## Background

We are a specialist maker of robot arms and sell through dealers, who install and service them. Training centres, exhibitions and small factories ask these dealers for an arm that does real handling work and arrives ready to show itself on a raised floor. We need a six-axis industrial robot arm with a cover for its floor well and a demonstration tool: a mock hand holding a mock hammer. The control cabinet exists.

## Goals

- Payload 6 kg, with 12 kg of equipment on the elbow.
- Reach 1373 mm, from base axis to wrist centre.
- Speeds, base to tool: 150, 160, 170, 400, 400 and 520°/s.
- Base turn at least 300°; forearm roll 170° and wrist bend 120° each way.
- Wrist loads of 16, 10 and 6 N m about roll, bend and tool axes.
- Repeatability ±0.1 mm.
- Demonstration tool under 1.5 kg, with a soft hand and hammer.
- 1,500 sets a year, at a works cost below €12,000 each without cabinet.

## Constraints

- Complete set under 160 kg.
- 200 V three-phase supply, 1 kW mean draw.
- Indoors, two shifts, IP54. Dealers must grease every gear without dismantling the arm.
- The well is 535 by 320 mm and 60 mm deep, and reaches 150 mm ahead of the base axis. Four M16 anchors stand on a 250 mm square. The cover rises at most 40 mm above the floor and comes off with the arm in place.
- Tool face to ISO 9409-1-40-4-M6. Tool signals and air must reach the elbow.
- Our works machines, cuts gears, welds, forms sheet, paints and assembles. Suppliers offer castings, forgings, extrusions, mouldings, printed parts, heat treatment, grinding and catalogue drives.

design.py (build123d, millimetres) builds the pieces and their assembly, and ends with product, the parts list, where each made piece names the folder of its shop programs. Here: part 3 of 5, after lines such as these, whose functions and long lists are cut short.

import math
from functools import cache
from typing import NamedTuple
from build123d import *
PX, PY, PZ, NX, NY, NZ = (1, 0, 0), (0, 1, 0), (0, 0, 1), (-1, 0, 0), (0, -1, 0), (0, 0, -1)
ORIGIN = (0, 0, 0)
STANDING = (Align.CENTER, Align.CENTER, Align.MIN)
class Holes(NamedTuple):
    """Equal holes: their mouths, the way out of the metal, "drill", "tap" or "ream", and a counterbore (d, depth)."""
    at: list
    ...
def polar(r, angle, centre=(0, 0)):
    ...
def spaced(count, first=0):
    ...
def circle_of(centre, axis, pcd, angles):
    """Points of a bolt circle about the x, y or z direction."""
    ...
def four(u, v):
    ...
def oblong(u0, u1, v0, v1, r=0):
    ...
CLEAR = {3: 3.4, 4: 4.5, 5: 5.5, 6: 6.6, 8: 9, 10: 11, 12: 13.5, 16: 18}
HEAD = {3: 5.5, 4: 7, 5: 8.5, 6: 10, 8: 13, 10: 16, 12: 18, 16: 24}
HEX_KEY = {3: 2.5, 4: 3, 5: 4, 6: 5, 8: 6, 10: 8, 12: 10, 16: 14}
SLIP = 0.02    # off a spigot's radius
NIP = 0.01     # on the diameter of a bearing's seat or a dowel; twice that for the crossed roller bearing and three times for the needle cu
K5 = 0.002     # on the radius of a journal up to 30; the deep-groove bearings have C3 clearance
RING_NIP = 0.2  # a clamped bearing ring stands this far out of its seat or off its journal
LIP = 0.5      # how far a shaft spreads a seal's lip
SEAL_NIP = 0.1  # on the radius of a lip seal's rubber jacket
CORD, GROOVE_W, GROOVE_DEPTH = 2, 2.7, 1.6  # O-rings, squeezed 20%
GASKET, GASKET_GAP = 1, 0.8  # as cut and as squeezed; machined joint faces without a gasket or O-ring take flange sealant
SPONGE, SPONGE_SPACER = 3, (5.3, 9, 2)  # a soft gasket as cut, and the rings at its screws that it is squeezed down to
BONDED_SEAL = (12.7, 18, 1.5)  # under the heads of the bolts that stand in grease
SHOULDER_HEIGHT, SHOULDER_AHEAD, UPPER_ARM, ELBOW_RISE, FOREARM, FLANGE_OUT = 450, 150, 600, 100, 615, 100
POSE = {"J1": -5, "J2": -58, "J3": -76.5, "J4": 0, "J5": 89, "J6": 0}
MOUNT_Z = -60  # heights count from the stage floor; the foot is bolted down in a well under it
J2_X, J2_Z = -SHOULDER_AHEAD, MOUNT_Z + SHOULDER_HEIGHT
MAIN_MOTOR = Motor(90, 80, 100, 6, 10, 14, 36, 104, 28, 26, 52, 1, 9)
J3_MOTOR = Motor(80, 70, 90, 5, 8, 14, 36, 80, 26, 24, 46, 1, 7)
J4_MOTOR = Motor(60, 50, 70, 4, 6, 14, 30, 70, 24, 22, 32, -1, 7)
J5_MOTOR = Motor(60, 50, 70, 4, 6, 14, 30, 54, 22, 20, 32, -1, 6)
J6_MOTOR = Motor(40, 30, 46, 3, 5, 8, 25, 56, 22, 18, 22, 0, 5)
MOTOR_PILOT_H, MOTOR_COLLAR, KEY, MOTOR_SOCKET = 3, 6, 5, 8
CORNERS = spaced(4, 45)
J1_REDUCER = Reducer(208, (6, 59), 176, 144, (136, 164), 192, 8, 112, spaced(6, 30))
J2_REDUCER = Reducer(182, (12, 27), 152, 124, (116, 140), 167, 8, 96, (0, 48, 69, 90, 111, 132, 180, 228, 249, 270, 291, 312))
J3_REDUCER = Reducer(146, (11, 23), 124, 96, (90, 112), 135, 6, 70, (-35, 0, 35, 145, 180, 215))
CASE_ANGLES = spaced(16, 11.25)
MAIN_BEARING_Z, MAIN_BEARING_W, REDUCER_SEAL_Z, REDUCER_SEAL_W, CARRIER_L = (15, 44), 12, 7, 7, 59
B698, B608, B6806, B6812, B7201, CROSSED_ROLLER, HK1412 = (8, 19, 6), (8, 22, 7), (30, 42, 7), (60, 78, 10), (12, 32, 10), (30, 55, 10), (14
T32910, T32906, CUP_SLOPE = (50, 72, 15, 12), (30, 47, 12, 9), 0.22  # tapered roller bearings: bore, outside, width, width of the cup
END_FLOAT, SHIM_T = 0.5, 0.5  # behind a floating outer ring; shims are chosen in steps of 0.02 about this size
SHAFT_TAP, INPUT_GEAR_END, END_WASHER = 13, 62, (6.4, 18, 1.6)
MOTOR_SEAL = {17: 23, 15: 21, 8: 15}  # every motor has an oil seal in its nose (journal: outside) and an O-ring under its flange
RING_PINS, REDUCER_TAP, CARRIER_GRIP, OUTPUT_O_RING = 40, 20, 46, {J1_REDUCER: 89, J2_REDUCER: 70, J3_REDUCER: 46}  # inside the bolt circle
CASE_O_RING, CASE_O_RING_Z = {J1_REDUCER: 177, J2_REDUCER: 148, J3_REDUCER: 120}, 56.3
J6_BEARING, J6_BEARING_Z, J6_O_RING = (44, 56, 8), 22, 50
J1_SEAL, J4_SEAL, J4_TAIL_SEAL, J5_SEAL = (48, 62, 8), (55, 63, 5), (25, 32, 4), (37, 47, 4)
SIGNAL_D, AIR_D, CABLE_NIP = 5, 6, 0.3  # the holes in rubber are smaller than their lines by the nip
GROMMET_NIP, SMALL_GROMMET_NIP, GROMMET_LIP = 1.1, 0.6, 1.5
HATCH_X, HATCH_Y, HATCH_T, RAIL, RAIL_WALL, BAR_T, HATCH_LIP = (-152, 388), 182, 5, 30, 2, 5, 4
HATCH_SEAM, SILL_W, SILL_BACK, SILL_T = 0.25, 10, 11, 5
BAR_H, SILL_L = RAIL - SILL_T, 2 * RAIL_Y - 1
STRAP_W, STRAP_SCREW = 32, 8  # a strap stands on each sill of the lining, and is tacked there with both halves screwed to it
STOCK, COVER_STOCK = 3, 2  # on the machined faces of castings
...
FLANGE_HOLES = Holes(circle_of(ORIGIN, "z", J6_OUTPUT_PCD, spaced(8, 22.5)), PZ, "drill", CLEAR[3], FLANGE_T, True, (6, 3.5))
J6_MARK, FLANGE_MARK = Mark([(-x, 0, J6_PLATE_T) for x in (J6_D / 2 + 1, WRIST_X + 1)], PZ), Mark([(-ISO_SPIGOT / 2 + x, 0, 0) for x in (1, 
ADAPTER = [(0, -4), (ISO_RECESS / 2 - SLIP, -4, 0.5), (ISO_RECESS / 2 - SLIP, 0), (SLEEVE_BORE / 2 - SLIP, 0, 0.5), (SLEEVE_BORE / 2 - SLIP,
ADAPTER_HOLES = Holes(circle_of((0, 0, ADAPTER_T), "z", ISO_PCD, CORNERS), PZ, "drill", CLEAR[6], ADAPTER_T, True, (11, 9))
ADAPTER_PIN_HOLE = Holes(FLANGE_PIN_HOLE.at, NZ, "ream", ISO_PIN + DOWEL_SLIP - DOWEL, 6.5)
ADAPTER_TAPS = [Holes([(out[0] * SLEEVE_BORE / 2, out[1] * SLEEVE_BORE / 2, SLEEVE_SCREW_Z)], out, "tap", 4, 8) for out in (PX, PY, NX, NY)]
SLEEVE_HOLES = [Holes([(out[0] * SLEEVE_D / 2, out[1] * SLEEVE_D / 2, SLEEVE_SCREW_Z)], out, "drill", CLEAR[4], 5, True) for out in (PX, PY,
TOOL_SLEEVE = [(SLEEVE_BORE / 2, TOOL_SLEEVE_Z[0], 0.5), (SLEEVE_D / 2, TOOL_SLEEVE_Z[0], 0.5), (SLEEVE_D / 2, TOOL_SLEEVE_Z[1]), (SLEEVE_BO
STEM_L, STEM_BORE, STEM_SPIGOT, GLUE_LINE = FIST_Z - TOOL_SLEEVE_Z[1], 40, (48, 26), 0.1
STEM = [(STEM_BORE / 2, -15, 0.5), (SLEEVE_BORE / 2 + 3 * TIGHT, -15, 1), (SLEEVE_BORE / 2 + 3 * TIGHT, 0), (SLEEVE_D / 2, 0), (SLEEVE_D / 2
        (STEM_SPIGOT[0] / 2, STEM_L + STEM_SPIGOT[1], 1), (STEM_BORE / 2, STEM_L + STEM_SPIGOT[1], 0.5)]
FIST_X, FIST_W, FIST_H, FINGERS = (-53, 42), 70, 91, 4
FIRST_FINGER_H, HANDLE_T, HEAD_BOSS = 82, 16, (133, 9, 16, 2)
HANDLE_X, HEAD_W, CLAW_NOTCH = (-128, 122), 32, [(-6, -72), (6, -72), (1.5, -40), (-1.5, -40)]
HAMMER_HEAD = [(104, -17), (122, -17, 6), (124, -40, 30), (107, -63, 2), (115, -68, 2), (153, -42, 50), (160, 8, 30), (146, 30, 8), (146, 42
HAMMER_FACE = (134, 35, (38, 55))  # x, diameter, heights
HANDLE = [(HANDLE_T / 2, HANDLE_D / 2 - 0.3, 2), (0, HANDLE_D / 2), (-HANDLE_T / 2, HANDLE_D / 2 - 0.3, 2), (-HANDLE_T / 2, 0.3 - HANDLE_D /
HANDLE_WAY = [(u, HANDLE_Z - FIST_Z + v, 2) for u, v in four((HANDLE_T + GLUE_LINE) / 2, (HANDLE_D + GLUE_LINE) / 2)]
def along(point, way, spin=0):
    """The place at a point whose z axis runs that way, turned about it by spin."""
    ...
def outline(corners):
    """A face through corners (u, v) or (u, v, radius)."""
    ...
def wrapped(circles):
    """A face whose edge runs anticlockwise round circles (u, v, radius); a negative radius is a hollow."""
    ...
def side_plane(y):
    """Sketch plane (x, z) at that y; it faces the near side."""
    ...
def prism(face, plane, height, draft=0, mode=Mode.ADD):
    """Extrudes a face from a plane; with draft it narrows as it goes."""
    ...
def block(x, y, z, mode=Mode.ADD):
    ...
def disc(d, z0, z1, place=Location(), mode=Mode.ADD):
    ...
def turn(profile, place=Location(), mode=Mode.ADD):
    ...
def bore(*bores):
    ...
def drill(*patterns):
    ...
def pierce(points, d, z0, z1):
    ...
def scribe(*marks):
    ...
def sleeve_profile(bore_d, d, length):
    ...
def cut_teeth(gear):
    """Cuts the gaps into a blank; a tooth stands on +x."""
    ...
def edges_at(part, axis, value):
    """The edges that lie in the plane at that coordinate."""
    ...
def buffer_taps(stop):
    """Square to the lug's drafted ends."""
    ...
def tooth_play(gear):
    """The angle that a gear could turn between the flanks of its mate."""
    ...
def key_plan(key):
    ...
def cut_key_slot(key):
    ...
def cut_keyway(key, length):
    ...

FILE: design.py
def make_wrist_flange():
    with BuildPart() as flange:
        prism(outline(WRIST_FLANGE), Plane.XY, WRIST_FLANGE_T)
        pierce([ORIGIN], BUSH_HOLE, 0, WRIST_FLANGE_T)
        turn(WRIST_FLANGE_HUB)
        drill(WRIST_UNIT_HOLES, WRIST_FLANGE_HOLES, WRIST_FLANGE_PIN_HOLE)
    return flange.part


def forearm_side(nose, amid, behind, length):
    """The housing's side view: a round nose about J5, a crown amid, and a square back."""
    crown_x, crown_r, corner = 140, 400, 6
    upper = [(length, behind, corner), (crown_x, amid, crown_r), (-nose, nose - (amid - nose) * nose / crown_x, nose - 1)]
    return outline([(x, -z, r) for x, z, r in upper[::-1]] + upper)


@cache
def forearm_body():
    """As cast, parted at the far cheek's inner face."""
    with BuildPart() as body:
        loft([side_plane(y) * forearm_side(*row) for y, *row in FOREARM_ROWS], ruled=True)
    return body.part


@cache
def forearm_room():
    with BuildPart() as room:
        prism(outline(MOTOR_ROOM), Plane.YZ.offset(MOTOR_ROOM_X[0]), ENCODER_ROOM_X - MOTOR_ROOM_X[0])
        prism(outline(ENCODER_ROOM), Plane.YZ.offset(ENCODER_ROOM_X), MOTOR_ROOM_X[1] - ENCODER_ROOM_X)
        prism(outline(NEAR_WINDOW), side_plane(-35), 20)
        prism(outline(RIB), Plane.YZ.offset(RIB_X[0]), RIB_X[1] - RIB_X[0], mode=Mode.SUBTRACT)
    return room.part


@cache
def forearm_fork():
    with BuildPart() as gap:
        prism(outline(FORK), side_plane(FORK_Y), 2 * FORK_Y)
        fillet(edges_at(gap, "y", FORK_Y) + edges_at(gap, "y", -FORK_Y), 3)
    return gap.part


def make_forearm_housing():
    with BuildPart() as housing:
        add(forearm_body())
        add([forearm_room(), forearm_fork()], mode=Mode.SUBTRACT)
        block((-60, FOREARM_BACK_X), (NEAR_Y, FAR_Y), (-60, 60), Mode.INTERSECT)
        prism(outline(GEAR_POCKET), side_plane(FAR_Y), FAR_Y - POCKET_Y, mode=Mode.SUBTRACT)
        block((BRACKET_X, BRACKET_X + BRACKET_T), (J5_MOTOR_Y - BRACKET_SEAT, FAR_Y), (-BRACKET_SEAT, BRACKET_SEAT), Mode.SUBTRACT)
        scribe(J5_MARK)
        bore(J5_BORE, TRUNNION_BORE, FOREARM_BORE)
        drill(FOREARM_TAPS, FOREARM_PIN_HOLE, CLAMP_RING_TAPS, BLOCK_TAPS, CHEEK_DOWEL_HOLES, BRACKET_TAPS, *SIDE_COVER_TAPS, GEAR_COVER_TAPS)
    return housing.part


def side_cover_plan():
    return wrapped([(0, 0, SIDE_COVER_R), (SIDE_COVER_L - 7, 7 - SIDE_COVER_R, 7), (SIDE_COVER_L - 7, SIDE_COVER_R - 7, 7)])


def crowned(plan, height, edge_r):
    """The side cover's outside or inside, which slopes away at both ends."""
    end_h = height - SIDE_COVER_H + SIDE_COVER_END_H
    with BuildPart() as crown:
        prism(plan, Plane.XY.offset(-COVER_STOCK), height + COVER_STOCK, 3)
        fillet(edges_at(crown, "z", height), edge_r)
        for start, end in ((SIDE_COVER_SLOPE_X, SIDE_COVER_L + 2), (SIDE_COVER_NOSE_X, -SIDE_COVER_R - 2)):
            prism(outline([(start, height), (end, end_h), (end, height + 1), (start, height + 1)]), side_plane(50), 100, mode=Mode.SUBTRACT)
    return crown.part


@cache
def side_cover_body():
    """As cast: a crowned lid over the loop of the J6 leads."""
    outside, inside = crowned(side_cover_plan(), SIDE_COVER_H, 4), crowned(outline(SIDE_CHANNEL), SIDE_CHANNEL_H, 3)
    with BuildPart() as body:
        add(outside)
        add(inside, mode=Mode.SUBTRACT)
    return body.part


def make_forearm_side_cover():
    with BuildPart() as cover:
        add(side_cover_body())
        split(bisect_by=Plane.XY)
        drill(SIDE_COVER_HOLES)
    return cover.part


def make_side_cover_gasket():
    """Closed-cell EPDM sponge, soft enough for the cover's unscrewed nose to squeeze it by a third."""
    with BuildPart() as gasket:
        prism(side_cover_plan(), Plane.XY, SPONGE)
        prism(outline(SIDE_CHANNEL), Plane.XY, SPONGE, mode=Mode.SUBTRACT)
        pierce(SIDE_COVER_SCREWS, SPONGE_SPACER[1], 0, SPONGE)
    return gasket.part


@cache
def gear_cover_body():
    # As cast: a flat lid with humps over the hypoid pinion and its gear
    wall, parting = GEAR_COVER_WALL, Plane.XY.offset(-COVER_STOCK)
    with BuildPart() as body:
        prism(forearm_side(*GEAR_COVER_PLAN), parting, GEAR_COVER_T + COVER_STOCK, 3)
        for grow, mode in ((wall, Mode.ADD), (0, Mode.SUBTRACT)):
            for x0, x1, half, height in GEAR_COVER_HUMPS:
                with BuildPart(mode=mode) as hump:
                    prism(outline(oblong(x0 - grow, x1 + grow, -HYPOID_OFFSET - half - grow, -HYPOID_OFFSET + half + grow, 4 + grow)), parting, height + grow + COVER_STOCK, 2)
                    fillet(edges_at(hump, "z", height + grow), 2 + grow)
    return body.part


def make_j5_gear_cover():
    with BuildPart() as cover:
        add(gear_cover_body())
        split(bisect_by=Plane.XY)
        drill(GEAR_COVER_HOLES, GEAR_COVER_NIPPLE_TAP, GEAR_COVER_VENT_TAP)
    return cover.part


def make_gear_cover_gasket():
    with BuildPart() as gasket:
        prism(forearm_side(*GEAR_COVER_PLAN), Plane.XY, GASKET)
        prism(outline([(x, -z, r) for x, z, r in GEAR_POCKET]), Plane.XY, GASKET, mode=Mode.SUBTRACT)
        prism(outline(oblong(*MOTOR_ROOM_X, -31.5, 31.5, 3)), Plane.XY, GASKET, mode=Mode.SUBTRACT)
        block((BRACKET_X + 1, BRACKET_X + BRACKET_T - 1), (-BRACKET_EAR - 1, BRACKET_EAR + 1), (0, GASKET))
        pierce(GEAR_COVER_HOLES.at, CLEAR[3], 0, GASKET)
    return gasket.part


def make_j5_motor_bracket():
    with BuildPart() as bracket:
        prism(outline(BRACKET), Plane.XY, BRACKET_T)
        bore(BRACKET_BORE)
        drill(BRACKET_MOTOR_TAPS, BRACKET_HOLES)
    return bracket.part


def make_j5_bearing_block():
    with BuildPart() as pillow:
        block((-BLOCK_LIP, BLOCK_L), (-BLOCK_DROP, BLOCK_TOP), (-BLOCK_HALF, BLOCK_HALF))
        block((-BLOCK_LIP, BLOCK_L), (-BLOCK_DROP, BLOCK_GRIP - BLOCK_DROP), (-BLOCK_FOOT, BLOCK_FOOT))
        bore(BLOCK_BORE)
        drill(BLOCK_HOLES, BLOCK_DOWEL_HOLES, BLOCK_CAP_TAPS)
    return pillow.part


def make_j5_block_cap():
    with BuildPart() as cap:
        prism(outline(BLOCK_CAP), Plane.XY, BLOCK_CAP_T)
        pierce([ORIGIN], BLOCK_SHOULDER, 0, BLOCK_CAP_T)
        pierce([p[1:] for p in BLOCK_CAP_TAPS.at], CLEAR[3], 0, BLOCK_CAP_T)
    return cap.part


def make_j5_ring_shim():
    with BuildPart() as shim:
        disc(J5_SEAL[0], 0, SHIM_T)
        pierce([ORIGIN], HUB_SPIGOT + 0.5, 0, SHIM_T)
        pierce(HUB_HOLES.at, CLEAR[4], 0, SHIM_T)
        pierce([RING_PIN_AT], CLEAR[RING_PIN[0]], 0, SHIM_T)
    return shim.part


def make_j5_outer_spacer():
    with BuildPart() as spacer:
        turn(sleeve_profile(*OUTER_SPACER))
    return spacer.part


def make_j5_pinion_spacer():
    with BuildPart() as spacer:
        turn(sleeve_profile(*PINION_SPACER))
    return spacer.part


def make_j5_motor_pinion():
    with BuildPart() as pinion:
        turn(J5_PINION_BLANK)
        drill(PINION_SET_TAP)
        cut_teeth(J5_PINION)
    return pinion.part


def make_j5_spur_gear():
    with BuildPart() as gear:
        turn(J5_GEAR_BLANK)
        cut_keyway(SPUR_KEY, J5_GEAR.z1)
        cut_teeth(J5_GEAR)
    return gear.part


def make_j5_bearing_retainer():
    with BuildPart() as ring:
        disc(CLAMP_RING[1], 0, CLAMP_RING[2])
        pierce([ORIGIN], CLAMP_RING[0], 0, CLAMP_RING[2])
        pierce([p[::2] for p in CLAMP_RING_TAPS.at], CLEAR[3], 0, CLAMP_RING[2])
    return ring.part


# ======== Wrist and display tool

def make_j5_hub():
    with BuildPart() as hub:
        turn(J5_HUB)
        drill(HUB_HOLES, HUB_PIN_HOLE)
    return hub.part


def make_j5_trunnion():
    with BuildPart() as trunnion:
        turn(TRUNNION)
    return trunnion.part


def make_j5_spacer_ring():
    with BuildPart() as spacer:
        turn(sleeve_profile(*TRUNNION_SPACER))
    return spacer.part


@cache
def wrist_body_blank():
    """As cast: a box that narrows to the tail."""
    with BuildPart() as body:
        prism(outline(J6_PLATE), Plane.XY.offset(WRIST_TOP + COVER_STOCK), WRIST_TAIL - WRIST_TOP - 2 * COVER_STOCK, 1.1)
    return body.part


@cache
def wrist_room():
    with BuildPart() as room:
        prism(outline(WRIST_ROOM), Plane.XY.offset(WRIST_TAIL - COVER_STOCK), WRIST_TOP - WRIST_TAIL + 2 * COVER_STOCK)
    return room.part


def make_wrist_body():
    with BuildPart() as wrist:
        add(wrist_body_blank())
        add(wrist_room(), mode=Mode.SUBTRACT)
        block((-50, 50), (-50, 50), (WRIST_TAIL, WRIST_TOP), Mode.INTERSECT)
        bore(*WRIST_SPOTS, *WRIST_BORES)
        scribe(WRIST_MARK)
        drill(WRIST_HUB_TAPS, WRIST_PIN_HOLE, WRIST_TOP_TAPS, WRIST_DOWEL_HOLES, WRIST_TAIL_TAPS)
    return wrist.part


def make_wrist_tail_cover():
    with BuildPart() as cover:
        prism(outline(TAIL_COVER), Plane.XY, COVER_T)
        pierce(TAIL_SCREWS, CLEAR[4], 0, COVER_T)
    return cover.part


def make_tail_cover_gasket():
    with BuildPart() as gasket:
        prism(outline(TAIL_COVER), Plane.XY, GASKET)
        prism(outline(WRIST_ROOM), Plane.XY, GASKET, mode=Mode.SUBTRACT)
        pierce(TAIL_SCREWS, CLEAR[4], 0, GASKET)
    return gasket.part


def make_j6_plate():
    with BuildPart() as plate:
        prism(outline(J6_PLATE), Plane.XY, J6_PLATE_T)
        bore(J6_PLATE_BORE)
        scribe(J6_MARK)
        drill(J6_PLATE_HOLES, J6_CASE_TAPS, J6_MOTOR_TAPS, J6_PLATE_DOWEL_HOLES, J6_KEY_WAY, J6_VENT_WAY, *J6_PLUG_TAPS)
    return plate.part


def make_tool_flange():
    with BuildPart() as flange:
        turn(TOOL_FLANGE)
        drill(FLANGE_TAPS, FLANGE_PIN_HOLE, FLANGE_HOLES)
        scribe(FLANGE_MARK)
    return flange.part


def make_tool_adapter():
    with BuildPart() as adapter:
        turn(ADAPTER)
        drill(ADAPTER_HOLES, ADAPTER_PIN_HOLE, *ADAPTER_TAPS)
    return adapter.part


def make_tool_sleeve():
    with BuildPart() as sleeve:
        turn(TOOL_SLEEVE)
        drill(*SLEEVE_HOLES)
    return sleeve.part


def make_tool_stem():
    with BuildPart() as stem:
        turn(STEM)
    return stem.part


def knuckle(width, height):
    with BuildPart() as finger:
        block((0, width), (0.5 - FIST_W / 2, FIST_W / 2 - 0.5), (20, height))
        fillet(finger.edges().filter_by(Axis.X), 16)
        fillet(edges_at(finger, "x", 0) + edges_at(finger, "x", width), 6)
    return finger.part

def make_mock_fist():
    """Self-skinning foam: a palm block with four rounded fingers closed over the handle."""
    pitch = (FIST_X[1] - FIST_X[0] - 2) / FINGERS
    fingers = [Pos(FIST_X[0] + 0.5 + k * pitch, 0, 0) * knuckle(pitch + 1, FIST_H if k else FIRST_FINGER_H) for k in range(FINGERS)]
    with BuildPart() as fist:
        block(FIST_X, (-FIST_W / 2, FIST_W / 2), (0, 0.62 * FIST_H))
        fillet(fist.edges(), 8)
        add(fingers)
        prism(outline(HANDLE_WAY), Plane.YZ.offset(-80), 160, mode=Mode.SUBTRACT)
        disc(STEM_SPIGOT[0] + GLUE_LINE, 0, STEM_SPIGOT[1] + 1, mode=Mode.SUBTRACT)
    return fist.part


def make_mock_hammer():
    """Self-skinning foam, parted at y = 0."""
    (face_x, face_d, (neck_z, top_z)), (boss_x, boss_z, boss_d, boss_h) = HAMMER_FACE, HEAD_BOSS
    with BuildPart() as hammer:
        prism(outline(HAMMER_HEAD), side_plane(0), HEAD_W / 2, 2)
        turn([(0, 0), (boss_d / 2, 0), (boss_d / 2 - 1, boss_h), (0, boss_h)], along((boss_x, -HEAD_W / 2, boss_z), NY))
        mirror(about=Plane.XZ)
        prism(outline(CLAW_NOTCH), Plane.YZ.offset(100), 70, mode=Mode.SUBTRACT)
        prism(outline(HANDLE), Plane.YZ.offset(HANDLE_X[0]), HANDLE_X[1] - HANDLE_X[0])
        turn([(0, neck_z - 6), (face_d / 2, neck_z + 4), (face_d / 2, top_z - 1.5, 1.5), (0, top_z)], Pos(face_x, 0, 0))
    return hammer.part


# ======== Bought parts

@cache
def cap_screw(d, length):
    with BuildPart() as screw:
        turn([(0, -length), (d / 2, -length, 0.1 * d), (d / 2, 0), (HEAD[d] / 2, 0), (HEAD[d] / 2, d, 0.08 * d), (0, d)])
        socket(HEX_KEY[d], d, 0.55 * d)
    return screw.part


@cache
def button_screw(d, length):
    with BuildPart() as screw:
        turn([(0, -length), (d / 2, -length, 0.1 * d), (d / 2, 0), (0.95 * d, 0), (0.95 * d, 0.1 * d), (0.75 * d, 0.35 * d), (0.42 * d, 0.55 * d), (0, 0.55 * d)])
        socket(0.63 * d, 0.55 * d, 0.35 * d)
    return screw.part


@cache
def set_screw(d, length):
    with BuildPart() as screw:
        turn([(0, -length), (d / 2, -length, 0.1 * d), (d / 2, 0), (0, 0)])
        socket(d / 2, 0, length / 2)
    return screw.part


def socket(across, top, depth):
    prism(outline([polar(across / math.sqrt(3), a) for a in spaced(6)]), Plane.XY.offset(top), -depth, mode=Mode.SUBTRACT)


@cache
def round_part(*profile):
    with BuildPart() as part:
        turn(profile)
    return part.part


def ring(bore_d, d, height):
    return round_part((bore_d / 2, 0), (d / 2, 0), (d / 2, height), (bore_d / 2, height))


def dowel(d, length):
    return round_part((0, 0), ((d + NIP) / 2, 0, 0.4), ((d + NIP) / 2, length, 0.4), (0, length))


def cell():
    return round_part((0, 0), (CELL_D / 2, 0, 0.4), (CELL_D / 2, CELL_L, 0.4), (0, CELL_L))


def parallel_key(size):
    with BuildPart() as key:
        prism(key_plan(size), Plane.XY, size.width)
    return key.part


def pinion_nut():
    (d, _, outside, height), (wide, deep) = PINION_NUT, NUT_SLOT
    with BuildPart() as nut:
        turn([(d / 2, 0), (outside / 2, 0, 1), (outside / 2, height), (d / 2, height)])
        with PolarLocations(outside / 2, 4):
            Box(2 * deep, wide, height, align=STANDING, mode=Mode.SUBTRACT)
    return nut.part


def tab_washer():
    """As fitted: its inner tab lies in the pinion's groove, and one outer tab is bent up into a slot of the nut."""
    (d, _, outside, _), (wide, deep), (rim, over, t, tab_r) = PINION_NUT, NUT_SLOT, TAB_WASHER
    half, bend_r = wide / 2 - 0.05, outside / 2 - deep + 0.1
    with BuildPart() as washer:
        disc(rim, 0, t)
        for angle in spaced(9)[1:]:
            prism(outline(oblong(0, over / 2, -half, half)), Plane(Rot(0, 0, angle)), t)
        block((0, bend_r), (-half, half), (0, t))
        block((bend_r, bend_r + t), (-half, half), (0, t + 3))
        pierce([ORIGIN], d + 0.1, 0, t)
        block((-rim / 2 + 1, -tab_r), (-half, half), (0, t))
    return washer.part


def needle_cup():
    bore_d, d, w = HK1412
    return round_part(*sleeve_profile(bore_d + 0.02, d, w))


def shim_ring(bore_d, d, t):
    return ring(bore_d + 0.1, d - 0.2, t)


def raceway(bearing, play):
    """Where a bearing's rings part; the rolling elements go with the outer ring."""
    bore_d, d, w = bearing
    r = (bore_d + 0.32 * (d - bore_d)) / 2 + play
    return (r, 0), (r, 0.3 * w), (r - 0.08 * w, 0.4 * w), (r - 0.08 * w, 0.6 * w), (r, 0.7 * w), (r, w)


def cup_race(bearing, z):
    """The radius of a tapered raceway, from the cup's back face."""
    return (bearing[0] + 0.57 * (bearing[1] - bearing[0])) / 2 + CUP_SLOPE * z


def inner_ring(bearing):
    bore_d, _, w, *cup = bearing
    r = cup_race(bearing, 0)
    outside = [(r - 3, 0), (r - 3, 1), *((cup_race(bearing, z) - 0.01, z) for z in (1, w - 2)), (r, w - 2), (r, w)] if cup else raceway(bearing, 0)
    return round_part((bore_d / 2, 0), *outside, (bore_d / 2, w))


def outer_ring(bearing):
    d, w = bearing[1], bearing[-1]
    inside = [(cup_race(bearing, z), z) for z in (0, w)] if len(bearing) == 4 else raceway(bearing, 0.03)
    return round_part((d / 2, 0, 0.3), (d / 2, w, 0.3), *inside[::-1])


def lip_seal(bore_d, d, w):
    r, wide = bore_d / 2, (d - bore_d) / 2
    return round_part((r + 0.2 * wide, 0), (r + wide + SEAL_NIP, 0), (r + wide + SEAL_NIP, w), (r + 0.72 * wide, w), (r + 0.72 * wide, 0.3 * w), (r + 0.4 * wide, 0.3 * w), (r + 0.35 * wide, 0.9 * w), (r - LIP, 0.9 * w), (r - LIP, 0.65 * w))


@cache
def o_ring(bore_d):
    with BuildPart() as seal:
        Torus((bore_d + CORD) / 2, CORD / 2)
    return seal.part


def o_ring_groove(bore_d, place):
    r = (bore_d + CORD) / 2
    turn([(r - GROOVE_W / 2, 0), (r - GROOVE_W / 2, -GROOVE_DEPTH), (r + GROOVE_W / 2, -GROOVE_DEPTH), (r + GROOVE_W / 2, 0)], place, Mode.SUBTRACT)


def motor_frame(m, z0, z1):
    """The eight-sided frame, which leaves the flange screws free."""
    relief = m.pcd - HEAD[m.screw] - 1.5
    half, short = m.side / 2, relief / math.sqrt(2) - m.side / 2
    prism(outline([(half, -short), (half, short), (short, half), (-short, half), (-half, short), (-half, -short), (-short, -half), (short, -half)]), Plane.XY.offset(z0), z1 - z0)


def rotor_bearing_size(m):
    return (17, 40, 12) if m.keyed else (15, 35, 11) if m.shaft > 10 else (8, 22, 7)


def rotor_bearing_places(m):
    return [Pos(0, 0, -rotor_bearing_size(m)[2] - 1), Pos(0, 0, -m.stator_l)]


def plug_places(m):
    """Power with brake, then encoder; a plug comes off along x, and its lead leaves along z."""
    back = -m.stator_l - m.brake_l
    if not m.leads:
        return [Location(Plane(origin=(0, s * (m.side + plug_size(m)[0] - 1) / 2, z), x_dir=NZ, z_dir=PX)) for s, z in ((-1, back), (1, back - MOTOR_SOCKET))]
    return [Pos(m.side / 2, s * 0.1 * m.side, z) * Rot(90 - 90 * m.leads, 0, 0) for s, z in ((-1, back + m.brake_l / 2), (1, back - 0.4 * m.encoder_l))]


def plug_size(m):
    return max(0.17 * m.side, 10), 0.3 * m.side


def motor_socket(m, which):
    (w, _), place = plug_size(m), plug_places(m)[which]
    with Locations(place):
        Box(0.15 * m.side if m.leads else MOTOR_SOCKET, w if m.leads else w + 7, w, align=(Align.MAX, Align.CENTER, Align.CENTER))
    plug_nose(m, which, place, Mode.SUBTRACT)


@cache
def motor_stator(m):
    journal, seat, w = rotor_bearing_size(m)
    with BuildPart() as stator:
        prism(outline([(*p, 0.09 * m.side) for p in four(m.side / 2, m.side / 2)]), Plane.XY, -m.flange)
        motor_frame(m, -m.stator_l, -m.flange)
        turn([(0, 0), (m.pilot / 2 - SLIP, 0), (m.pilot / 2 - SLIP, MOTOR_PILOT_H, 0.5), (0, MOTOR_PILOT_H)])
        disc(journal + 0.5, -m.stator_l, MOTOR_PILOT_H, mode=Mode.SUBTRACT)
        disc(seat, -m.stator_l, -1, mode=Mode.SUBTRACT)
        disc(m.rotor + 1, w + 2 - m.stator_l, -w - 3, mode=Mode.SUBTRACT)
        pierce(circle_of(ORIGIN, "z", m.pcd, CORNERS), CLEAR[m.screw], -m.flange, 0)
        disc(MOTOR_SEAL[journal], 0, MOTOR_PILOT_H, mode=Mode.SUBTRACT)
        o_ring_groove(m.pilot + 2, Location())
    return stator.part


@cache
def motor_rotor(m):
    journal, _, w = rotor_bearing_size(m)
    brake_z, code_z = -m.stator_l - 6, -m.stator_l - m.brake_l - 6
    with BuildPart() as rotor:
        disc(journal, code_z, MOTOR_COLLAR)
        turn([(0, 0), (m.shaft / 2 - 0.005, 0), (m.shaft / 2 - 0.005, m.shaft_l, 0.5), (0, m.shaft_l)])
        disc(m.rotor, w + 4 - m.stator_l, -w - 5)
        disc(0.6 * m.side, brake_z, brake_z + 3)
        disc(0.45 * m.side, code_z, code_z + 1.5)
        if m.keyed:
            block((0, KEYWAY_TO - 0.3), (-KEY / 2, KEY / 2), (m.shaft_l - 26, m.shaft_l - 3))
            disc(6, m.shaft_l - SHAFT_TAP, m.shaft_l, mode=Mode.SUBTRACT)
        else:
            block((m.flat, m.shaft), (-m.shaft, m.shaft), (MOTOR_COLLAR + 1 if journal > m.shaft else MOTOR_PILOT_H + 1, m.shaft_l), Mode.SUBTRACT)
    return rotor.part


def motor_bearing(m):
    journal, seat, w = rotor_bearing_size(m)
    return ring(journal + 0.06, seat, w)


def motor_seal(m):
    journal = rotor_bearing_size(m)[0]
    return lip_seal(journal, MOTOR_SEAL[journal], MOTOR_PILOT_H)


@cache
def motor_brake(m):
    with BuildPart() as brake:
        motor_frame(m, -m.stator_l - m.brake_l, -m.stator_l)
        motor_socket(m, 0)
        disc(rotor_bearing_size(m)[0] + 2, -m.stator_l - m.brake_l, -m.stator_l, mode=Mode.SUBTRACT)
        disc(0.6 * m.side + 2, -m.stator_l - 6.3, -m.stator_l - 2.7, mode=Mode.SUBTRACT)
    return brake.part


@cache
def motor_encoder(m):
    top, r = -m.stator_l - m.brake_l, 0.42 * m.side
    with BuildPart() as encoder:
        turn([(0, top - m.encoder_l), (r - 1, top - m.encoder_l, 3), (r, top), (0.26 * m.side, top), (0.26 * m.side, top - 8), (0, top - 8)])
        motor_socket(m, 1)
    return encoder.part


def plug_nose(m, which, place, mode):
    """The power plug's is square and the encoder's wider and flatter, so neither enters the other's socket; a cut corner keys each."""
    u, v = (share * plug_size(m)[0] for share in ((0.3, 0.3), (0.4, 0.2))[which])
    prism(outline([(-u, -v), (u, -v), (u, 0.4 * v), (u - 0.6 * v, v), (-u, v)]), Plane(place * Plane.YZ.location), -3, mode=mode)


@cache
def motor_plug(m, which):
    w, length = plug_size(m)
    with BuildPart() as plug:
        block((0, w), (-w / 2, w / 2), (-w / 2, w / 2))
        chamfer(edges_at(plug, "x", w), 0.15 * w)
        disc(0.8 * w, 0, length / 2, Pos(w / 2, 0, 0))
        plug_nose(m, which, Location(), Mode.ADD)
    return plug.part


@cache
def reducer_case(r):
    (z0, z1), seat, pilot = r.flange_z, r.bearing[1] / 2, r.pilot / 2 - 2 * SLIP
    first, last = (z0, z1 + 2.5) if r is J1_REDUCER else (5, CARRIER_L - 2)
    pins = (MAIN_BEARING_Z[0] + MAIN_BEARING_W, MAIN_BEARING_Z[1])
    step_r, step_z = r.pilot / 2 - GROOVE_DEPTH, CASE_O_RING_Z - CORD / 2
    nose = [(pilot, last, 0.8)] if r is J1_REDUCER else [(pilot, step_z), (step_r, step_z), (step_r, last)]
    with BuildPart() as case:
        turn([(seat, first), (pilot, first), *nose, (seat, last), (seat, pins[1]), (seat - 4, pins[1]), (seat - 4, pins[0]), (seat, pins[0])])
        turn([(seat, z0), (r.flange / 2, z0, 0.8), (r.flange / 2, z1, 0.8), (seat, z1)])
        with Locations((0, 0, pins[0])), PolarLocations(seat - 4, RING_PINS):
            Cylinder(1.5, pins[1] - pins[0], align=STANDING)
        if r is J1_REDUCER:
            pierce(J1_CASE_TAPS, r.case_screw, z1 - REDUCER_TAP, z1)
            o_ring_groove(CASE_O_RING[r], Pos(0, 0, z1))
        else:
            pierce(circle_of(ORIGIN, "z", r.case_pcd, CASE_ANGLES), CLEAR[r.case_screw], z0, z1)
    return case.part


@cache
def reducer_carrier(r):
    """With its two cycloid discs, whose lobes are left plain."""
    (low, high), w = MAIN_BEARING_Z, MAIN_BEARING_W
    out, journal, discs, middle = r.carrier / 2 - SLIP, r.bearing[0] / 2, r.bearing[1] / 2 - 6, (low + w + high) / 2
    seat = B6812[1] / 2
    inside = [(seat, CARRIER_L, 0.5), (seat, CARRIER_L - B6812[2]), (36, CARRIER_L - B6812[2]), (36, 47), (31, 47), (31, 28), (38, 20), (38, 10), (25, 10), (25, 0)] if r is J1_REDUCER else [(14, CARRIER_L, 1), (14, 36), (10, 36), (10, 0)]
    with BuildPart() as carrier:
        turn([(out, 0, 0.8), (out, low - 0.03), (journal, low - 0.03), (journal, low + w + 1), (discs, low + w + 1), (discs, middle - 0.5), (journal, middle - 0.5), (journal, middle + 0.5), (discs, middle + 0.5),
              (discs, high - 1), (journal, high - 1), (journal, high + w + 0.03), (out, high + w + 0.03), (out, CARRIER_L), *inside])
        holes = circle_of(ORIGIN, "z", r.output_pcd, r.output_angles)
        o_ring_groove(OUTPUT_O_RING[r], along(ORIGIN, NZ))
        if r is J1_REDUCER:
            pierce(holes, CLEAR[12], 0, CARRIER_L)
            pierce(holes, 19.5, CARRIER_GRIP, CARRIER_L)
            pierce([(-GREASE_R, 0)], 6, 0, 16)
        else:
            pierce(holes, 10, 0, REDUCER_TAP)
    return carrier.part


def main_bearing(r):
    return ring(r.bearing[0] + 0.06, r.bearing[1], MAIN_BEARING_W)


def reducer_seal(r):
    return lip_seal(r.carrier, r.bearing[1], REDUCER_SEAL_W)


@cache
def input_gear():
    """Comes with the reducer, and is keyed on the motor's shaft."""
    end = MAIN_MOTOR.shaft_l + 1
    with BuildPart() as gear:
        turn([(7, MOTOR_COLLAR, 0.5), (13, MOTOR_COLLAR), (13, end + 4, 1), (9, end + 4), (9, INPUT_GEAR_END, 1), (CLEAR[6] / 2, INPUT_GEAR_END), (CLEAR[6] / 2, end), (7, end)])
        block((0, KEYWAY_TO), (-KEY / 2, KEY / 2), (0, end), Mode.SUBTRACT)
    return gear.part


def input_sleeve():
    (bottom, top), r, under = SLEEVE_Z, (B6812[0] + NIP) / 2, CENTRE_GEAR_Z - SLEEVE_FLANGE_T
    with BuildPart() as sleeve:
        turn([(26, bottom), (r, bottom, 1), (r, TABLE_Z), (32, TABLE_Z), (32, under), (44, under), (44, CENTRE_GEAR_Z), (32 - SLIP, CENTRE_GEAR_Z), (32 - SLIP, GEAR_ROOM_TOP, 0.3), (r, GEAR_ROOM_TOP), (r, top - 0.5, 0.5), (26, top - 0.5)])
        pierce(CENTRE_GEAR_HOLES.at, 4, under, CENTRE_GEAR_Z)
    return sleeve.part


def hypoid_ring():
    with BuildPart() as gear:
        turn([(HUB_SPIGOT / 2, 0, 0.5), (J5_SEAL[0] / 2, 0), (J5_SEAL[0] / 2, RING_BACK), (RING_D / 2, RING_BACK), (RING_D / 2, RING_FACE, 0.5), (HUB_SPIGOT / 2, RING_FACE)])
        drill(RING_HOLES)
        prism(wrapped([(*polar(HUB_PCD / 2 + s, RING_PIN_ANGLE), RING_PIN[0] / 2) for s in (-0.3, 0.3)]), Plane.XY, RING_FACE, mode=Mode.SUBTRACT)  # the pin bears on the sides of a slot
    return gear.part


def hypoid_pinion():
    r, thread, shoulder, (start, end) = B7201[0] / 2, PINION_NUT[0] / 2, BLOCK_X[0] - SHIM_T, PINION_THREAD_X
    with BuildPart() as pinion:
        turn([(0, 17), (5.7, 17), (6.5, 30), (5.5, 32), (5.5, 34), (8.5, 35), (8.5, shoulder), (r + K5, shoulder), (r + K5, BLOCK_X[1]), (r - K5, BLOCK_X[1]), (r - K5, start), (thread, start), (thread, end, 0.5), (0, end)])
        cut_key_slot(SPUR_KEY)
        block((-r - 1, 0.2 - TAB_WASHER[3]), (-NUT_SLOT[0] / 2, NUT_SLOT[0] / 2), (start + 0.5, end), Mode.SUBTRACT)
    return pinion.part


def circular_spline():
    spigot = J6_SPIGOT / 2 - SLIP
    with BuildPart() as case:
        turn([(22.3, -3), (spigot, -3, 0.5), (spigot, 0), (J6_D / 2, 0), (J6_D / 2, 12), (J6_D / 2 - 0.6, 12.6), (J6_D / 2, 13.2), (J6_D / 2, 23), (J6_D / 2 - 0.6, 23.6), (J6_D / 2, 24.2),
              (J6_D / 2, J6_CASE_L, 0.5), (J6_BEARING[1] / 2, J6_CASE_L), (J6_BEARING[1] / 2, J6_BEARING_Z), (24, J6_BEARING_Z), (24, 11), (22.3, 11)])
        o_ring_groove(J6_O_RING, along(ORIGIN, NZ))
        drill(J6_CASE_HOLES)
    return case.part


def flexspline():
    r = J6_BEARING[0] / 2 - 0.03
    with BuildPart() as cup:
        turn([(r - 0.7, 2), (r, 2), (r, J6_BEARING_Z - 2), (r + 1.5, J6_BEARING_Z - 2), (r + 1.5, J6_BEARING_Z - 0.03), (r, J6_BEARING_Z - 0.03), (r, J6_OUTPUT_L), (10, J6_OUTPUT_L, 0.5), (10, J6_OUTPUT_L - 3), (0, J6_OUTPUT_L - 3), (0, 20), (r - 0.7, 20)])
        pierce(FLANGE_HOLES.at, 3, J6_OUTPUT_L - 9, J6_OUTPUT_L)
    return cup.part


def wave_generator():
    with BuildPart() as cam:
        turn([(4, -11), (CAM_HUB_R, -11), (CAM_HUB_R, 2.5), (21, 2.5), (21, 10, 0.5), (4, 10)])
        disc(4, 2, CAM_HUB_R, along((0, 0, CAM_SCREW_Z), PX), Mode.SUBTRACT)
    return cam.part


@cache
def fitting(thread, length, across, nose, height, way):
    """A nipple, air fitting or round socket: thread, hexagon, nose and passage."""
    with BuildPart() as part:
        turn([(way / 2, -length), (thread / 2, -length, 0.5), (thread / 2, 0), (0.38 * nose, 1), (0.38 * nose, height - 5), (nose / 2, height - 4), (nose / 2, height, 1), (way / 2, height)])
        prism(outline([polar(across / math.sqrt(3), a) for a in spaced(6)]), Plane.XY, 4)
        disc(way, 0, 4, mode=Mode.SUBTRACT)
    return part.part


@cache
def stop_buffer(stop):
    radial, high, thick = stop.buffer
    with BuildPart() as buffer:
        Box(high, radial, thick, align=STANDING)
        drill(Holes([(0, off, thick) for off in stop.screws], PZ, "drill", CLEAR[5], thick, True, (9, thick - BUFFER_BACK)))
    return buffer.part


@cache
def vent_plug():
    with BuildPart() as plug:
        turn([(0, -8), (5, -8, 0.5), (5, 0), (7, 0), (7, 3, 0.3), (0, 3)])
        socket(5, 3, 5)
    return plug.part


def earth_lug():
    (bore_d, d, t), (x, _, height) = EARTH_WASHER, LUG_BARREL
    with BuildPart() as lug:
        prism(wrapped([(0, 0, d / 2), (x, 0, 2.5)]), Plane.XY, t)
        disc(4.5, 0, height, Pos(x, 0, 0))
        pierce([ORIGIN], bore_d, 0, t)
    return lug.part


@cache
def cable_pad(width, height, _):
    with BuildPart() as pad:
        Box(width, SADDLE_W, height, align=STANDING)
    return pad.part


@cache
def eyebolt():
    with BuildPart() as bolt:
        turn([(0, -13), (4, -13, 0.6), (4, 0), (10, 0), (10, 3), (5, 6), (0, 6)])
        with Locations((0, 0, 19)):
            Torus(14, 4, rotation=(90, 0, 0))
    return bolt.part


def line_holes(place, reach):
    """A hole for each line that passes the origin of that place. A knife slit leads to each and is not drawn"""
    for d, _, route in harness():
        for u, v, w in ((place.inverse() * Pos(*p)).position for _, p, _ in route):
            if abs(w) < 0.1 and math.hypot(u, v) < reach:
                pierce([(u, v)], d - CABLE_NIP, -20, 20)


def grommet(place, hole, wall, boot=GROMMET_LIP, nip=GROMMET_NIP):
    r = hole / 2
    with BuildPart() as rubber:
        turn([(0, -wall - GROMMET_LIP), (r + GROMMET_LIP, -wall - GROMMET_LIP), (r + GROMMET_LIP, -wall), (r + nip, -wall), (r + nip, 0), (r + 2, 0), (r + 2, boot), (0, boot)])
        line_holes(place, r)
    return rubber.part


def saddle_insert(place, width, height):
    """Drawn a little into its saddle, which squeezes it."""
    with BuildPart() as rubber:
        prism(outline([(-width / 2, 0), (width / 2, 0), (width / 2, height + CABLE_NIP, 2), (-width / 2, height + CABLE_NIP, 2)]), Plane.XY.offset(-SADDLE_W / 2), SADDLE_W)
        line_holes(place, height)
    return rubber.part


def cable_bush(place, hole, length, nip):
    with BuildPart() as rubber:
        turn([(0, 0), (hole / 2 + nip, 0), (hole / 2 + nip, length, 2 * nip), (0, length)], Pos(0, 0, -length / 2))
        line_holes(place, hole / 2)
    return rubber.part


@cache
def cable_tie():
    width, t, pinch = CABLE_TIE
    inside = LOOP_D - 2 * pinch
    with BuildPart() as tie:
        disc(inside + 2 * t, -width / 2, width / 2)
        block((0, inside / 2 + 5), (-3, 3), (-width / 2 - 1, width / 2 + 1))
        pierce([ORIGIN], inside, -width, width)
    return tie.part


def coded_insert(which):
    """The power (0) and signal (1) inserts are mirror images, so neither plug enters the other's socket."""
    return outline([(-u if which else u, v) for u, v in HOOD_INSERT])


def base_socket(which):
    with BuildPart() as housing:
        prism(outline(oblong(-56.5, 56.5, -21.5, 21.5, 4)), Plane.XY, SOCKET_FLANGE_T)
        prism(outline(HOOD), Plane.XY, SOCKET_H)
        block((-39, 39), (-17, 17), (-SOCKET_BACK, 0))
        prism(coded_insert(which), Plane.XY.offset(SOCKET_H), -15, mode=Mode.SUBTRACT)
        pierce(SOCKET_SCREWS, CLEAR[4], 0, SOCKET_FLANGE_T)
    return housing.part


def base_plug(which):
    with BuildPart() as hood:
        prism(outline(HOOD), Plane.XY.offset(SOCKET_H), HOOD_L - SOCKET_H, 1)
        fillet(edges_at(hood, "z", HOOD_L), 3)
        prism(coded_insert(which), Plane.XY.offset(SOCKET_H), -14)
        for x in (-50, 45):  # locking levers
            block((x, x + 5), (-9, 9), (SOCKET_H + 0.5, SOCKET_H + 22))
        turn([(0, HOOD_L), (15, HOOD_L), (15, HOOD_L + 6), (13, HOOD_L + 6), (13, HOOD_L + GLAND_L, 3), (0, HOOD_L + GLAND_L)], Pos(GLAND_U, 0, 0))
    return hood.part


def battery_holder():
    w, h = BATTERY_BOX
    with BuildPart() as holder:
        prism(outline(oblong(-19, 19, -68, 68, 4)), Plane.XY, SOCKET_FLANGE_T)
        prism(outline(oblong(-w / 2, w / 2, -h / 2, h / 2, 3)), Plane.XY, -CELL_L)
        pierce([(0, v) for v in CELL_PLACES], CELL_D + 0.4, SOCKET_FLANGE_T - CELL_L, SOCKET_FLANGE_T)
        pierce(BATTERY_SCREWS, CLEAR[4], 0, SOCKET_FLANGE_T)
        drill(BATTERY_CAP_TAPS)
    return holder.part


def battery_cap():
    with BuildPart() as cap:
        prism(outline(oblong(-18, 18, -57, 57, 5)), Plane.XY.offset(SOCKET_FLANGE_T), BATTERY_CAP_T, 5)
        pierce(BATTERY_CAP_TAPS.at, CLEAR[3], SOCKET_FLANGE_T, SOCKET_FLANGE_T + BATTERY_CAP_T)
    return cap.part


# ======== Where everything stands

BASE = Pos(0, 0, -MOUNT_Z)
TURRET = BASE * Rot(0, 0, POSE["J1"])
ARM = TURRET * Pos(J2_X, 0, J2_Z) * Rot(0, -POSE["J2"], 0)
ELBOW = ARM * Pos(0, 0, UPPER_ARM) * Rot(0, POSE["J3"], 0)
GEARBOX = ELBOW * along((SPLIT_X, 0, ELBOW_RISE), PX)
FORE = ELBOW * Pos(-FOREARM, 0, ELBOW_RISE)
WRIST = FORE * Rot(0, POSE["J5"] - 90, 0)
TOOL = WRIST * Pos(0, 0, FLANGE_OUT)

PANEL_AT = BASE * along((PANEL_X, 0, 0), PX)
SOCKET_AT = [PANEL_AT * Pos(*p, PANEL_T) for p in SOCKETS]
BATTERY = PANEL_AT * Pos(*BATTERY_AT, PANEL_T)
OUTLET = ELBOW * SLOPE.location
J1_CARRIER, J1_CASE = BASE * Pos(0, 0, CARRIER_Z), TURRET * Pos(0, 0, CARRIER_Z)
J2_CARRIER, J2_CASE = ARM * along((0, OUTPUT_Y, 0), PY), TURRET * along((J2_X, OUTPUT_Y, J2_Z), PY)
J3_CARRIER, J3_CASE = ARM * along((0, OUTPUT_Y, UPPER_ARM), PY), ELBOW * along((0, OUTPUT_Y, 0), PY)
J6_UNIT = WRIST * Pos(0, 0, WRIST_TOP + J6_PLATE_T)
M1 = TURRET * along(J1_MOTOR_BORE.at, NZ, 90 - J1_MOTOR_ANGLE)
M2 = TURRET * along(J2_MOTOR_BORE.at, NY)
M3 = ELBOW * along(J3_MOTOR_BORE.at, NY, 90)
M4 = GEARBOX * along(J4_MOTOR_BORE.at, NZ)
M5 = FORE * along((BRACKET_X + BRACKET_T, J5_MOTOR_Y, 0), NX, 180)
M6 = WRIST * along((0, 0, WRIST_TOP), PZ, -90)


def meshed(gear, turned, at, mate, mate_at):
    """How far the mate is turned so that its teeth lie in the gear's gaps."""
    toward = math.degrees(math.atan2(mate_at[1] - at[1], mate_at[0] - at[0]))
    return (toward + 180 - 180 / mate.teeth + (toward - turned) * gear.teeth / mate.teeth) % (360 / mate.teeth)


THIRD_TURN = meshed(J4_GEAR, tooth_play(J4_GEAR) / 2, (0, 0), J4_THIRD, THIRD_AT)
SECOND_TURN = meshed(J4_COUNTER, THIRD_TURN + tooth_play(J4_COUNTER) / 2, THIRD_AT, J4_SECOND, SECOND_AT)
THIRD, SECOND = GEARBOX * along((*THIRD_AT, 0), PZ, THIRD_TURN), GEARBOX * along((*SECOND_AT, 0), PZ, SECOND_TURN)
ROTOR1 = TURRET * along(J1_MOTOR_BORE.at, NZ, -meshed(CENTRE_GEAR, 0, (0, 0), J1_PINION, J1_MOTOR_AT))
ROTOR4 = M4 * Rot(0, 0, -meshed(J4_WHEEL, SECOND_TURN, SECOND_AT, J4_PINION, J4_MOTOR_AT))
HYPOID = FORE * along((0, HYPOID_Y, HYPOID_OFFSET), PX)
ROTOR5 = M5 * Rot(0, 0, 180 - meshed(J5_GEAR, 0, (HYPOID_Y, HYPOID_OFFSET), J5_PINION, (J5_MOTOR_Y, 0)))
PINION1, PINION4, PINION5 = (rotor * Pos(0, 0, MOTOR_COLLAR) for rotor in (ROTOR1, ROTOR4, ROTOR5))
SPUR5 = HYPOID * Pos(0, 0, SPUR_X)
MAIN_SPLIT, WHEEL_SPLIT = GEARBOX * Pos(0, 0, J4_GEAR_Z + J4_GEAR.z1), THIRD * Pos(0, 0, THIRD_WHEEL_Z)
SPRINGS_AT = [split * Rot(0, 0, a) * along((scissor.r, -SPRING_FITTED / 2, 0), PY) for split, scissor in ((MAIN_SPLIT, MAIN_SCISSOR), (WHEEL_SPLIT, WHEEL_SCISSOR)) for a in spaced(scissor.springs)]
HATCH_ENDS = [BASE * Pos(x + s * SILL_BACK, 0, SILL_T + BAR_H / 2) * Rot(0, 0, 90 + 90 * s) for x, s in zip(HATCH_X, (1, -1))]  # x points outward
LARGE_SADDLES = [TURRET * along(TURRET_SADDLE_AT, NY), BASE * along(BASE_SADDLE_AT, NX)]
ARM_SADDLES = [ARM * along((0, CHANNEL_Y, z), NZ) for z in ARM_SADDLE_Z]
J1_GROMMET, ENTRY_GROMMET, LEAD_GROMMET = TURRET * Pos(0, 0, PAD_Z + COVER_T), ELBOW * along((ENTRY_AT[0], J3_FACE_Y - COVER_T, ENTRY_AT[1]), NY), ELBOW * along(LEAD_HOLE.at[0], PY)

WRIST_FLANGE_AT, TUBE_AT = FORE * along(FOREARM_BORE.at, PX), FORE * along((TUBE_X, 0, 0), PX)
CABLE_BUSH, J5_BUSH = WRIST_FLANGE_AT * Pos(0, 0, WRIST_FLANGE_T / 2), WRIST * along((0, J5_BUSH_Y, 0), PY)
J5_BEARING_FACE = along((0, POCKET_Y + RING_NIP, 0), PY)
J5_RING, PINION_BLOCK = WRIST * J5_BEARING_FACE * Pos(0, 0, SHIM_T), FORE * Pos(BLOCK_X[0], HYPOID_Y, HYPOID_OFFSET)
SIDE_COVER, GEAR_COVER = FORE * along((0, NEAR_Y - SPONGE_SPACER[2], 0), NY), FORE * along((0, FAR_Y + GASKET_GAP, 0), PY)
TAIL, UNDER_COVER = WRIST * along((0, 0, WRIST_TAIL - GASKET_GAP), NZ), Pos(0, 0, -(GASKET + GASKET_GAP) / 2)
EARTH_LUG = PANEL_AT * along(EARTH_TAP.at[0], NZ) * Pos(0, 0, EARTH_WASHER[2])


def on(frame, holes, grip=0):
    """Where the heads bear: in the holes' counterbores, or on what is clamped over them."""
    return [frame * along(p, holes.out) * Pos(0, 0, grip - (holes.seat[1] if holes.seat else 0)) for p in holes.at]


CAP, BUTTON, SET = "ISO4762", "ISO7380", "ISO4026"
SCREWS = {  # body, standard, thread, length, places; all but the earth screw, the battery cap's and the grease vents are set with thread locker
    "Hatch screw": ("base", BUTTON, 5, 10, [end * along((2 * BAR_T, s * STRAP_SCREW, 0), PX) for end in HATCH_ENDS for s in (1, -1)]),
    "Connector plate screw": ("base", CAP, 5, 12, on(BASE, PANEL_TAPS, PANEL_T)),
    "Socket screw": ("base", CAP, 4, 8, on(PANEL_AT, PANEL_SCREW_TAPS, SOCKET_FLANGE_T)),
    "Earth screw": ("base", CAP, 4, 6, [EARTH_LUG * Pos(0, 0, EARTH_WASHER[2])]),
    "Base clamp screw": ("base", CAP, 4, 8, on(BASE, BASE_SADDLE_TAPS, SADDLE_T)),
    "Battery cap screw": ("base", CAP, 3, 16, on(BATTERY, BATTERY_CAP_TAPS, BATTERY_CAP_T)),
    "J1 carrier bolt": ("base", CAP, 12, 65, on(BASE, CARRIER_TAPS, CARRIER_GRIP + BONDED_SEAL[2])),
    "Stop post screw": ("base", CAP, 8, 25, on(BASE, POST_TAPS, POST_FOOT_T)),
    "Centre gear screw": ("J1 input", CAP, 4, 16, on(TURRET * Pos(0, 0, CENTRE_GEAR_Z), CENTRE_GEAR_HOLES)),
    "J1 pinion screw": ("J1 rotor", CAP, 6, 12, [PINION1 * Pos(0, 0, J1_PINION.z1 + END_WASHER[2])]),
    "J2 input screw": ("J2 rotor", CAP, 6, 35, [M2 * Pos(0, 0, INPUT_GEAR_END)]),
    "J3 input screw": ("J3 rotor", CAP, 6, 35, [M3 * Pos(0, 0, INPUT_GEAR_END)]),
    "Table bolt": ("turret", CAP, 8, 55, on(TURRET, TABLE_HOLES)),
    "Stop dog screw": ("turret", CAP, 6, 25, on(TURRET, DOG_TAPS, DOG_H - DOG_HOLES.seat[1])),
    "J1 motor screw": ("turret", CAP, 6, 20, on(TURRET, J1_MOTOR_TAPS, MAIN_MOTOR.flange)),
    "J2 motor screw": ("turret", CAP, 6, 20, on(TURRET, J2_MOTOR_TAPS, MAIN_MOTOR.flange)),
    "J2 case bolt": ("turret", CAP, 8, 30, on(TURRET, J2_CASE_TAPS, J2_REDUCER.flange_z[1] - J2_REDUCER.flange_z[0])),
    "Cable guard screw": ("turret", CAP, 5, 10, on(TURRET, GUARD_TAPS, CABLE_GUARD.t)),
    "Turret clamp screw": ("turret", CAP, 4, 8, on(TURRET, TURRET_SADDLE_TAPS, SADDLE_T)),
    "Entry plate screw": ("turret", CAP, 4, 8, on(TURRET, ENTRY_PLATE_TAPS, COVER_T)),
    "Buffer screw": ("upper arm", CAP, 5, 12, [at for stop in (J2_STOP, J3_STOP) for taps in buffer_taps(stop) for at in on(ARM, taps, BUFFER_BACK)]),
    "Shoulder bolt": ("upper arm", CAP, 10, 50, on(ARM, SHOULDER_HOLES)),
    "Elbow bolt": ("upper arm", CAP, 10, 50, on(ARM, ELBOW_HOLES)),
    "Arm clamp screw": ("upper arm", CAP, 4, 10, on(ARM, ARM_SADDLE_TAPS, SADDLE_T)),
    "Arm cover screw": ("upper arm", CAP, 6, 12, on(ARM, ARM_COVER_TAPS, ARM_COVER.t)),
    "Arm cover end screw": ("upper arm", CAP, 4, 8, on(ARM, ARM_COVER_END_TAPS, ARM_COVER.t)),
    "J3 case bolt": ("elbow", CAP, 6, 25, on(ELBOW, J3_CASE_TAPS, J3_REDUCER.flange_z[1] - J3_REDUCER.flange_z[0])),
    "J3 motor screw": ("elbow", CAP, 5, 16, on(ELBOW, J3_MOTOR_TAPS, J3_MOTOR.flange)),
    "Elbow cover screw": ("elbow", CAP, 5, 8, on(ELBOW, ELBOW_COVER_TAPS, COVER_T)),
    "Outlet plate screw": ("elbow", CAP, 4, 10, on(ELBOW, OUTLET_TAPS, OUTLET_T)),
    "Gear plate screw": ("elbow", CAP, 6, 20, on(GEARBOX, PLATE_EAR_TAPS, EAR_T)),
    "Gearbox bolt": ("elbow", CAP, 6, 80, on(GEARBOX, CASE_BOLT_HOLES)),
    "Gear case screw": ("elbow", CAP, 5, 60, on(GEARBOX, CASE_HOLES)),
    "Grease vent screw": ("elbow", CAP, 6, 12, on(GEARBOX, CASE_PLUG_TAPS)),
    "J4 retainer screw": ("elbow", CAP, 4, 10, on(GEARBOX, RETAINER_TAPS, RETAINER_T)),
    "J4 motor screw": ("elbow", CAP, 4, 16, on(GEARBOX, J4_MOTOR_TAPS, J4_MOTOR.flange)),
    "J4 pinion set screw": ("J4 rotor", SET, 5, 6, on(PINION4, PINION_SET_TAP)),
    "J4 gear screw": ("forearm", CAP, 4, 12, on(GEARBOX * Pos(0, 0, J4_GEAR_Z), J4_GEAR_HOLES)),
    "Spindle screw": ("forearm", CAP, 6, 20, on(GEARBOX, NOSE_TAPS, TUBE_END_T)),
    "Tube screw": ("forearm", CAP, 5, 16, on(WRIST_FLANGE_AT, WRIST_FLANGE_HOLES)),
    "Wrist unit screw": ("forearm", CAP, 6, 16, on(WRIST_FLANGE_AT, WRIST_UNIT_HOLES)),
    "J5 retainer screw": ("forearm", BUTTON, 3, 10, on(FORE, CLAMP_RING_TAPS, RING_NIP + CLAMP_RING[2])),
    "J5 motor screw": ("forearm", CAP, 4, 16, on(FORE * along((BRACKET_X, J5_MOTOR_Y, 0), PX), BRACKET_MOTOR_TAPS, J5_MOTOR.flange)),
    "J5 bracket screw": ("forearm", CAP, 4, 16, on(FORE, BRACKET_TAPS, BRACKET_HOLES.depth - BRACKET_HOLES.seat[1])),
    "J5 block screw": ("forearm", CAP, 4, 40, on(FORE, BLOCK_TAPS, BLOCK_GRIP)),
    "J5 cap screw": ("forearm", CAP, 3, 10, on(PINION_BLOCK, BLOCK_CAP_TAPS, RING_NIP + BLOCK_CAP_T)),
    "Side cover screw": ("forearm", CAP, 5, 20, on(SIDE_COVER, SIDE_COVER_HOLES)),
    "Gear cover screw": ("forearm", CAP, 3, 10, on(GEAR_COVER, GEAR_COVER_HOLES)),
    "J5 vent screw": ("forearm", CAP, 6, 8, on(GEAR_COVER, GEAR_COVER_VENT_TAP)),
    "J5 pinion set screw": ("J5 rotor", SET, 5, 6, on(PINION5, PINION_SET_TAP)),
    "J5 ring screw": ("wrist", CAP, 4, 35, on(J5_RING, RING_HOLES)),
    "J6 plate screw": ("wrist", CAP, 5, 25, on(WRIST, WRIST_TOP_TAPS, J6_PLATE_T)),
    "J6 case screw": ("wrist", CAP, 4, 35, on(J6_UNIT, J6_CASE_HOLES)),
    "J6 motor screw": ("wrist", CAP, 3, 10, on(WRIST * Pos(0, 0, WRIST_TOP), J6_MOTOR_TAPS, J6_MOTOR.flange)),
    "Tail cover screw": ("wrist", BUTTON, 4, 8, on(WRIST, WRIST_TAIL_TAPS, GASKET_GAP + COVER_T)),
    "J6 plug screw": ("wrist", SET, 6, 6, [on(WRIST * Pos(0, 0, WRIST_TOP), tap)[0] for tap in J6_PLUG_TAPS]),
    "J6 cam set screw": ("J6 rotor", SET, 4, 4, [J6_UNIT * along((J6_MOTOR.flat + 4, 0, CAM_SCREW_Z), PX)]),
    "Flange screw": ("flange", CAP, 3, 16, on(TOOL, FLANGE_HOLES)),
    "Adapter screw": ("flange", CAP, 6, 25, on(TOOL, ADAPTER_HOLES)),
    "Sleeve screw": ("flange", BUTTON, 4, 10, [at for holes in SLEEVE_HOLES for at in on(TOOL, holes)]),
}
BEARINGS = {  # name as bought, size, and for each: its place, its shaft and its housing
    "Centre gear bearing": ("ball bearing 6812 C3, 60 x 78 x 10", B6812, [(BASE * Pos(0, 0, TABLE_Z - B6812[2]), "J1 reducer input-1", "J1 reducer carrier-1"), (BASE * Pos(0, 0, GEAR_ROOM_TOP), "J1 reducer input-1", "Turret-1")]),
    "J4 front bearing": ("tapered roller bearing 32910, 50 x 72 x 15", T32910, [(GEARBOX * Pos(0, 0, J4_BEARING_Z), "J4 spindle-1", "J4 gear case-1")]),
    "J4 rear bearing": ("tapered roller bearing 32906, 30 x 47 x 12", T32906, [(GEARBOX * along((0, 0, T32906[3]), NZ), "J4 spindle-1", "J4 gear plate-1")]),
    "Sealed bearing": ("sealed ball bearing 6806-2RS C3, 30 x 42 x 7", B6806, [(FORE * along(TRUNNION_BORE.at, PY), "J5 trunnion-1", "Forearm housing-1")]),
    "Third shaft bearing": ("ball bearing 608 C3, 8 x 22 x 7", B608, [(THIRD, "J4 third pinion-1", "J4 gear plate-1")]),
    "Second shaft bearing": ("ball bearing 698 C3, 8 x 19 x 6", B698, [(SECOND * Pos(0, 0, CASE_FLOOR - B698[2]), "J4 second pinion-1", "J4 gear case-1")]),
    "Second shaft rear bearing": ("ball bearing 608 C3, 8 x 22 x 7", B608, [(SECOND, "J4 second pinion-1", "J4 gear plate-1")]),
    "Hypoid bearing": ("angular-contact ball bearing 7201 B, flush-ground for pairing, 12 x 32 x 10", B7201, [(HYPOID * Pos(0, 0, x), "J5 hypoid pinion-1", "J5 bearing block-1") for x in (BLOCK_X[0], BLOCK_X[1] - B7201[2])]),
    "J5 main bearing": ("crossed roller bearing 30 x 55 x 10", CROSSED_ROLLER, [(FORE * along((0, J5_BEARING_Y, 0), PY), "J5 hub-1", "Forearm housing-1")]),
}
FLOATING = ("Centre gear bearing outer ring-1", "Centre gear bearing outer ring-2", "Third shaft bearing outer ring-1", "Second shaft bearing outer ring-1", "Second shaft rear bearing outer ring-1",
            "Sealed bearing outer ring-1")  # these slide in H7 seats; the other rings are pressed


def screws(name):
    _, standard, d, length, places = SCREWS[name]
    return [at * {CAP: cap_screw, BUTTON: button_screw, SET: set_screw}[standard](d, length) for at in places]


def rings(name, which):
    return [at * which(BEARINGS[name][1]) for at, _, _ in BEARINGS[name][2]]


def point(frame, p=ORIGIN):
    return [round(v, 4) for v in (frame * Pos(*p)).position]


def way(frame, v=PZ):
    return [round(c, 6) for c in ((frame * Pos(*v)).position - frame.position).normalized()]


# ======== The harness

FRAMES = {"base": BASE, "turret": TURRET, "upper arm": ARM, "elbow": ELBOW, "forearm": FORE, "wrist": WRIST}
HARNESS_Y, BASE_CLAMP_Z, TURRET_CLAMP_Z, BASE_TWIST = CHANNEL_Y - ARM_SADDLE[1] / 2, DECK_UNDER - 32, 319, 30
BUNDLE_R, OUTER_R = 9.5, 17  # nine lines lie round the J3 power lead; the leads of J1 and J2 lie beside them as far as the turret


def run(body, *stations):
    return [[body, point(FRAMES[body], p), way(FRAMES[body], v)] for p, v in stations]


def strand(route, offset, twist=0):
    """One lead of the bundle: it keeps its place beside the route's middle line, or turns about it from station to station."""
    shift, heading, stations = Vector(offset), Vector(route[0][2]), []
    for body, p, v in route:
        if heading.cross(Vector(v)).length > 1e-6:
            shift = shift.rotate(Axis(ORIGIN, heading.cross(Vector(v))), heading.get_angle(Vector(v))).rotate(Axis(ORIGIN, v), twist)
        heading = Vector(v)
        stations.append([body, [round(c, 2) for c in Vector(p) + shift], v])
    return stations
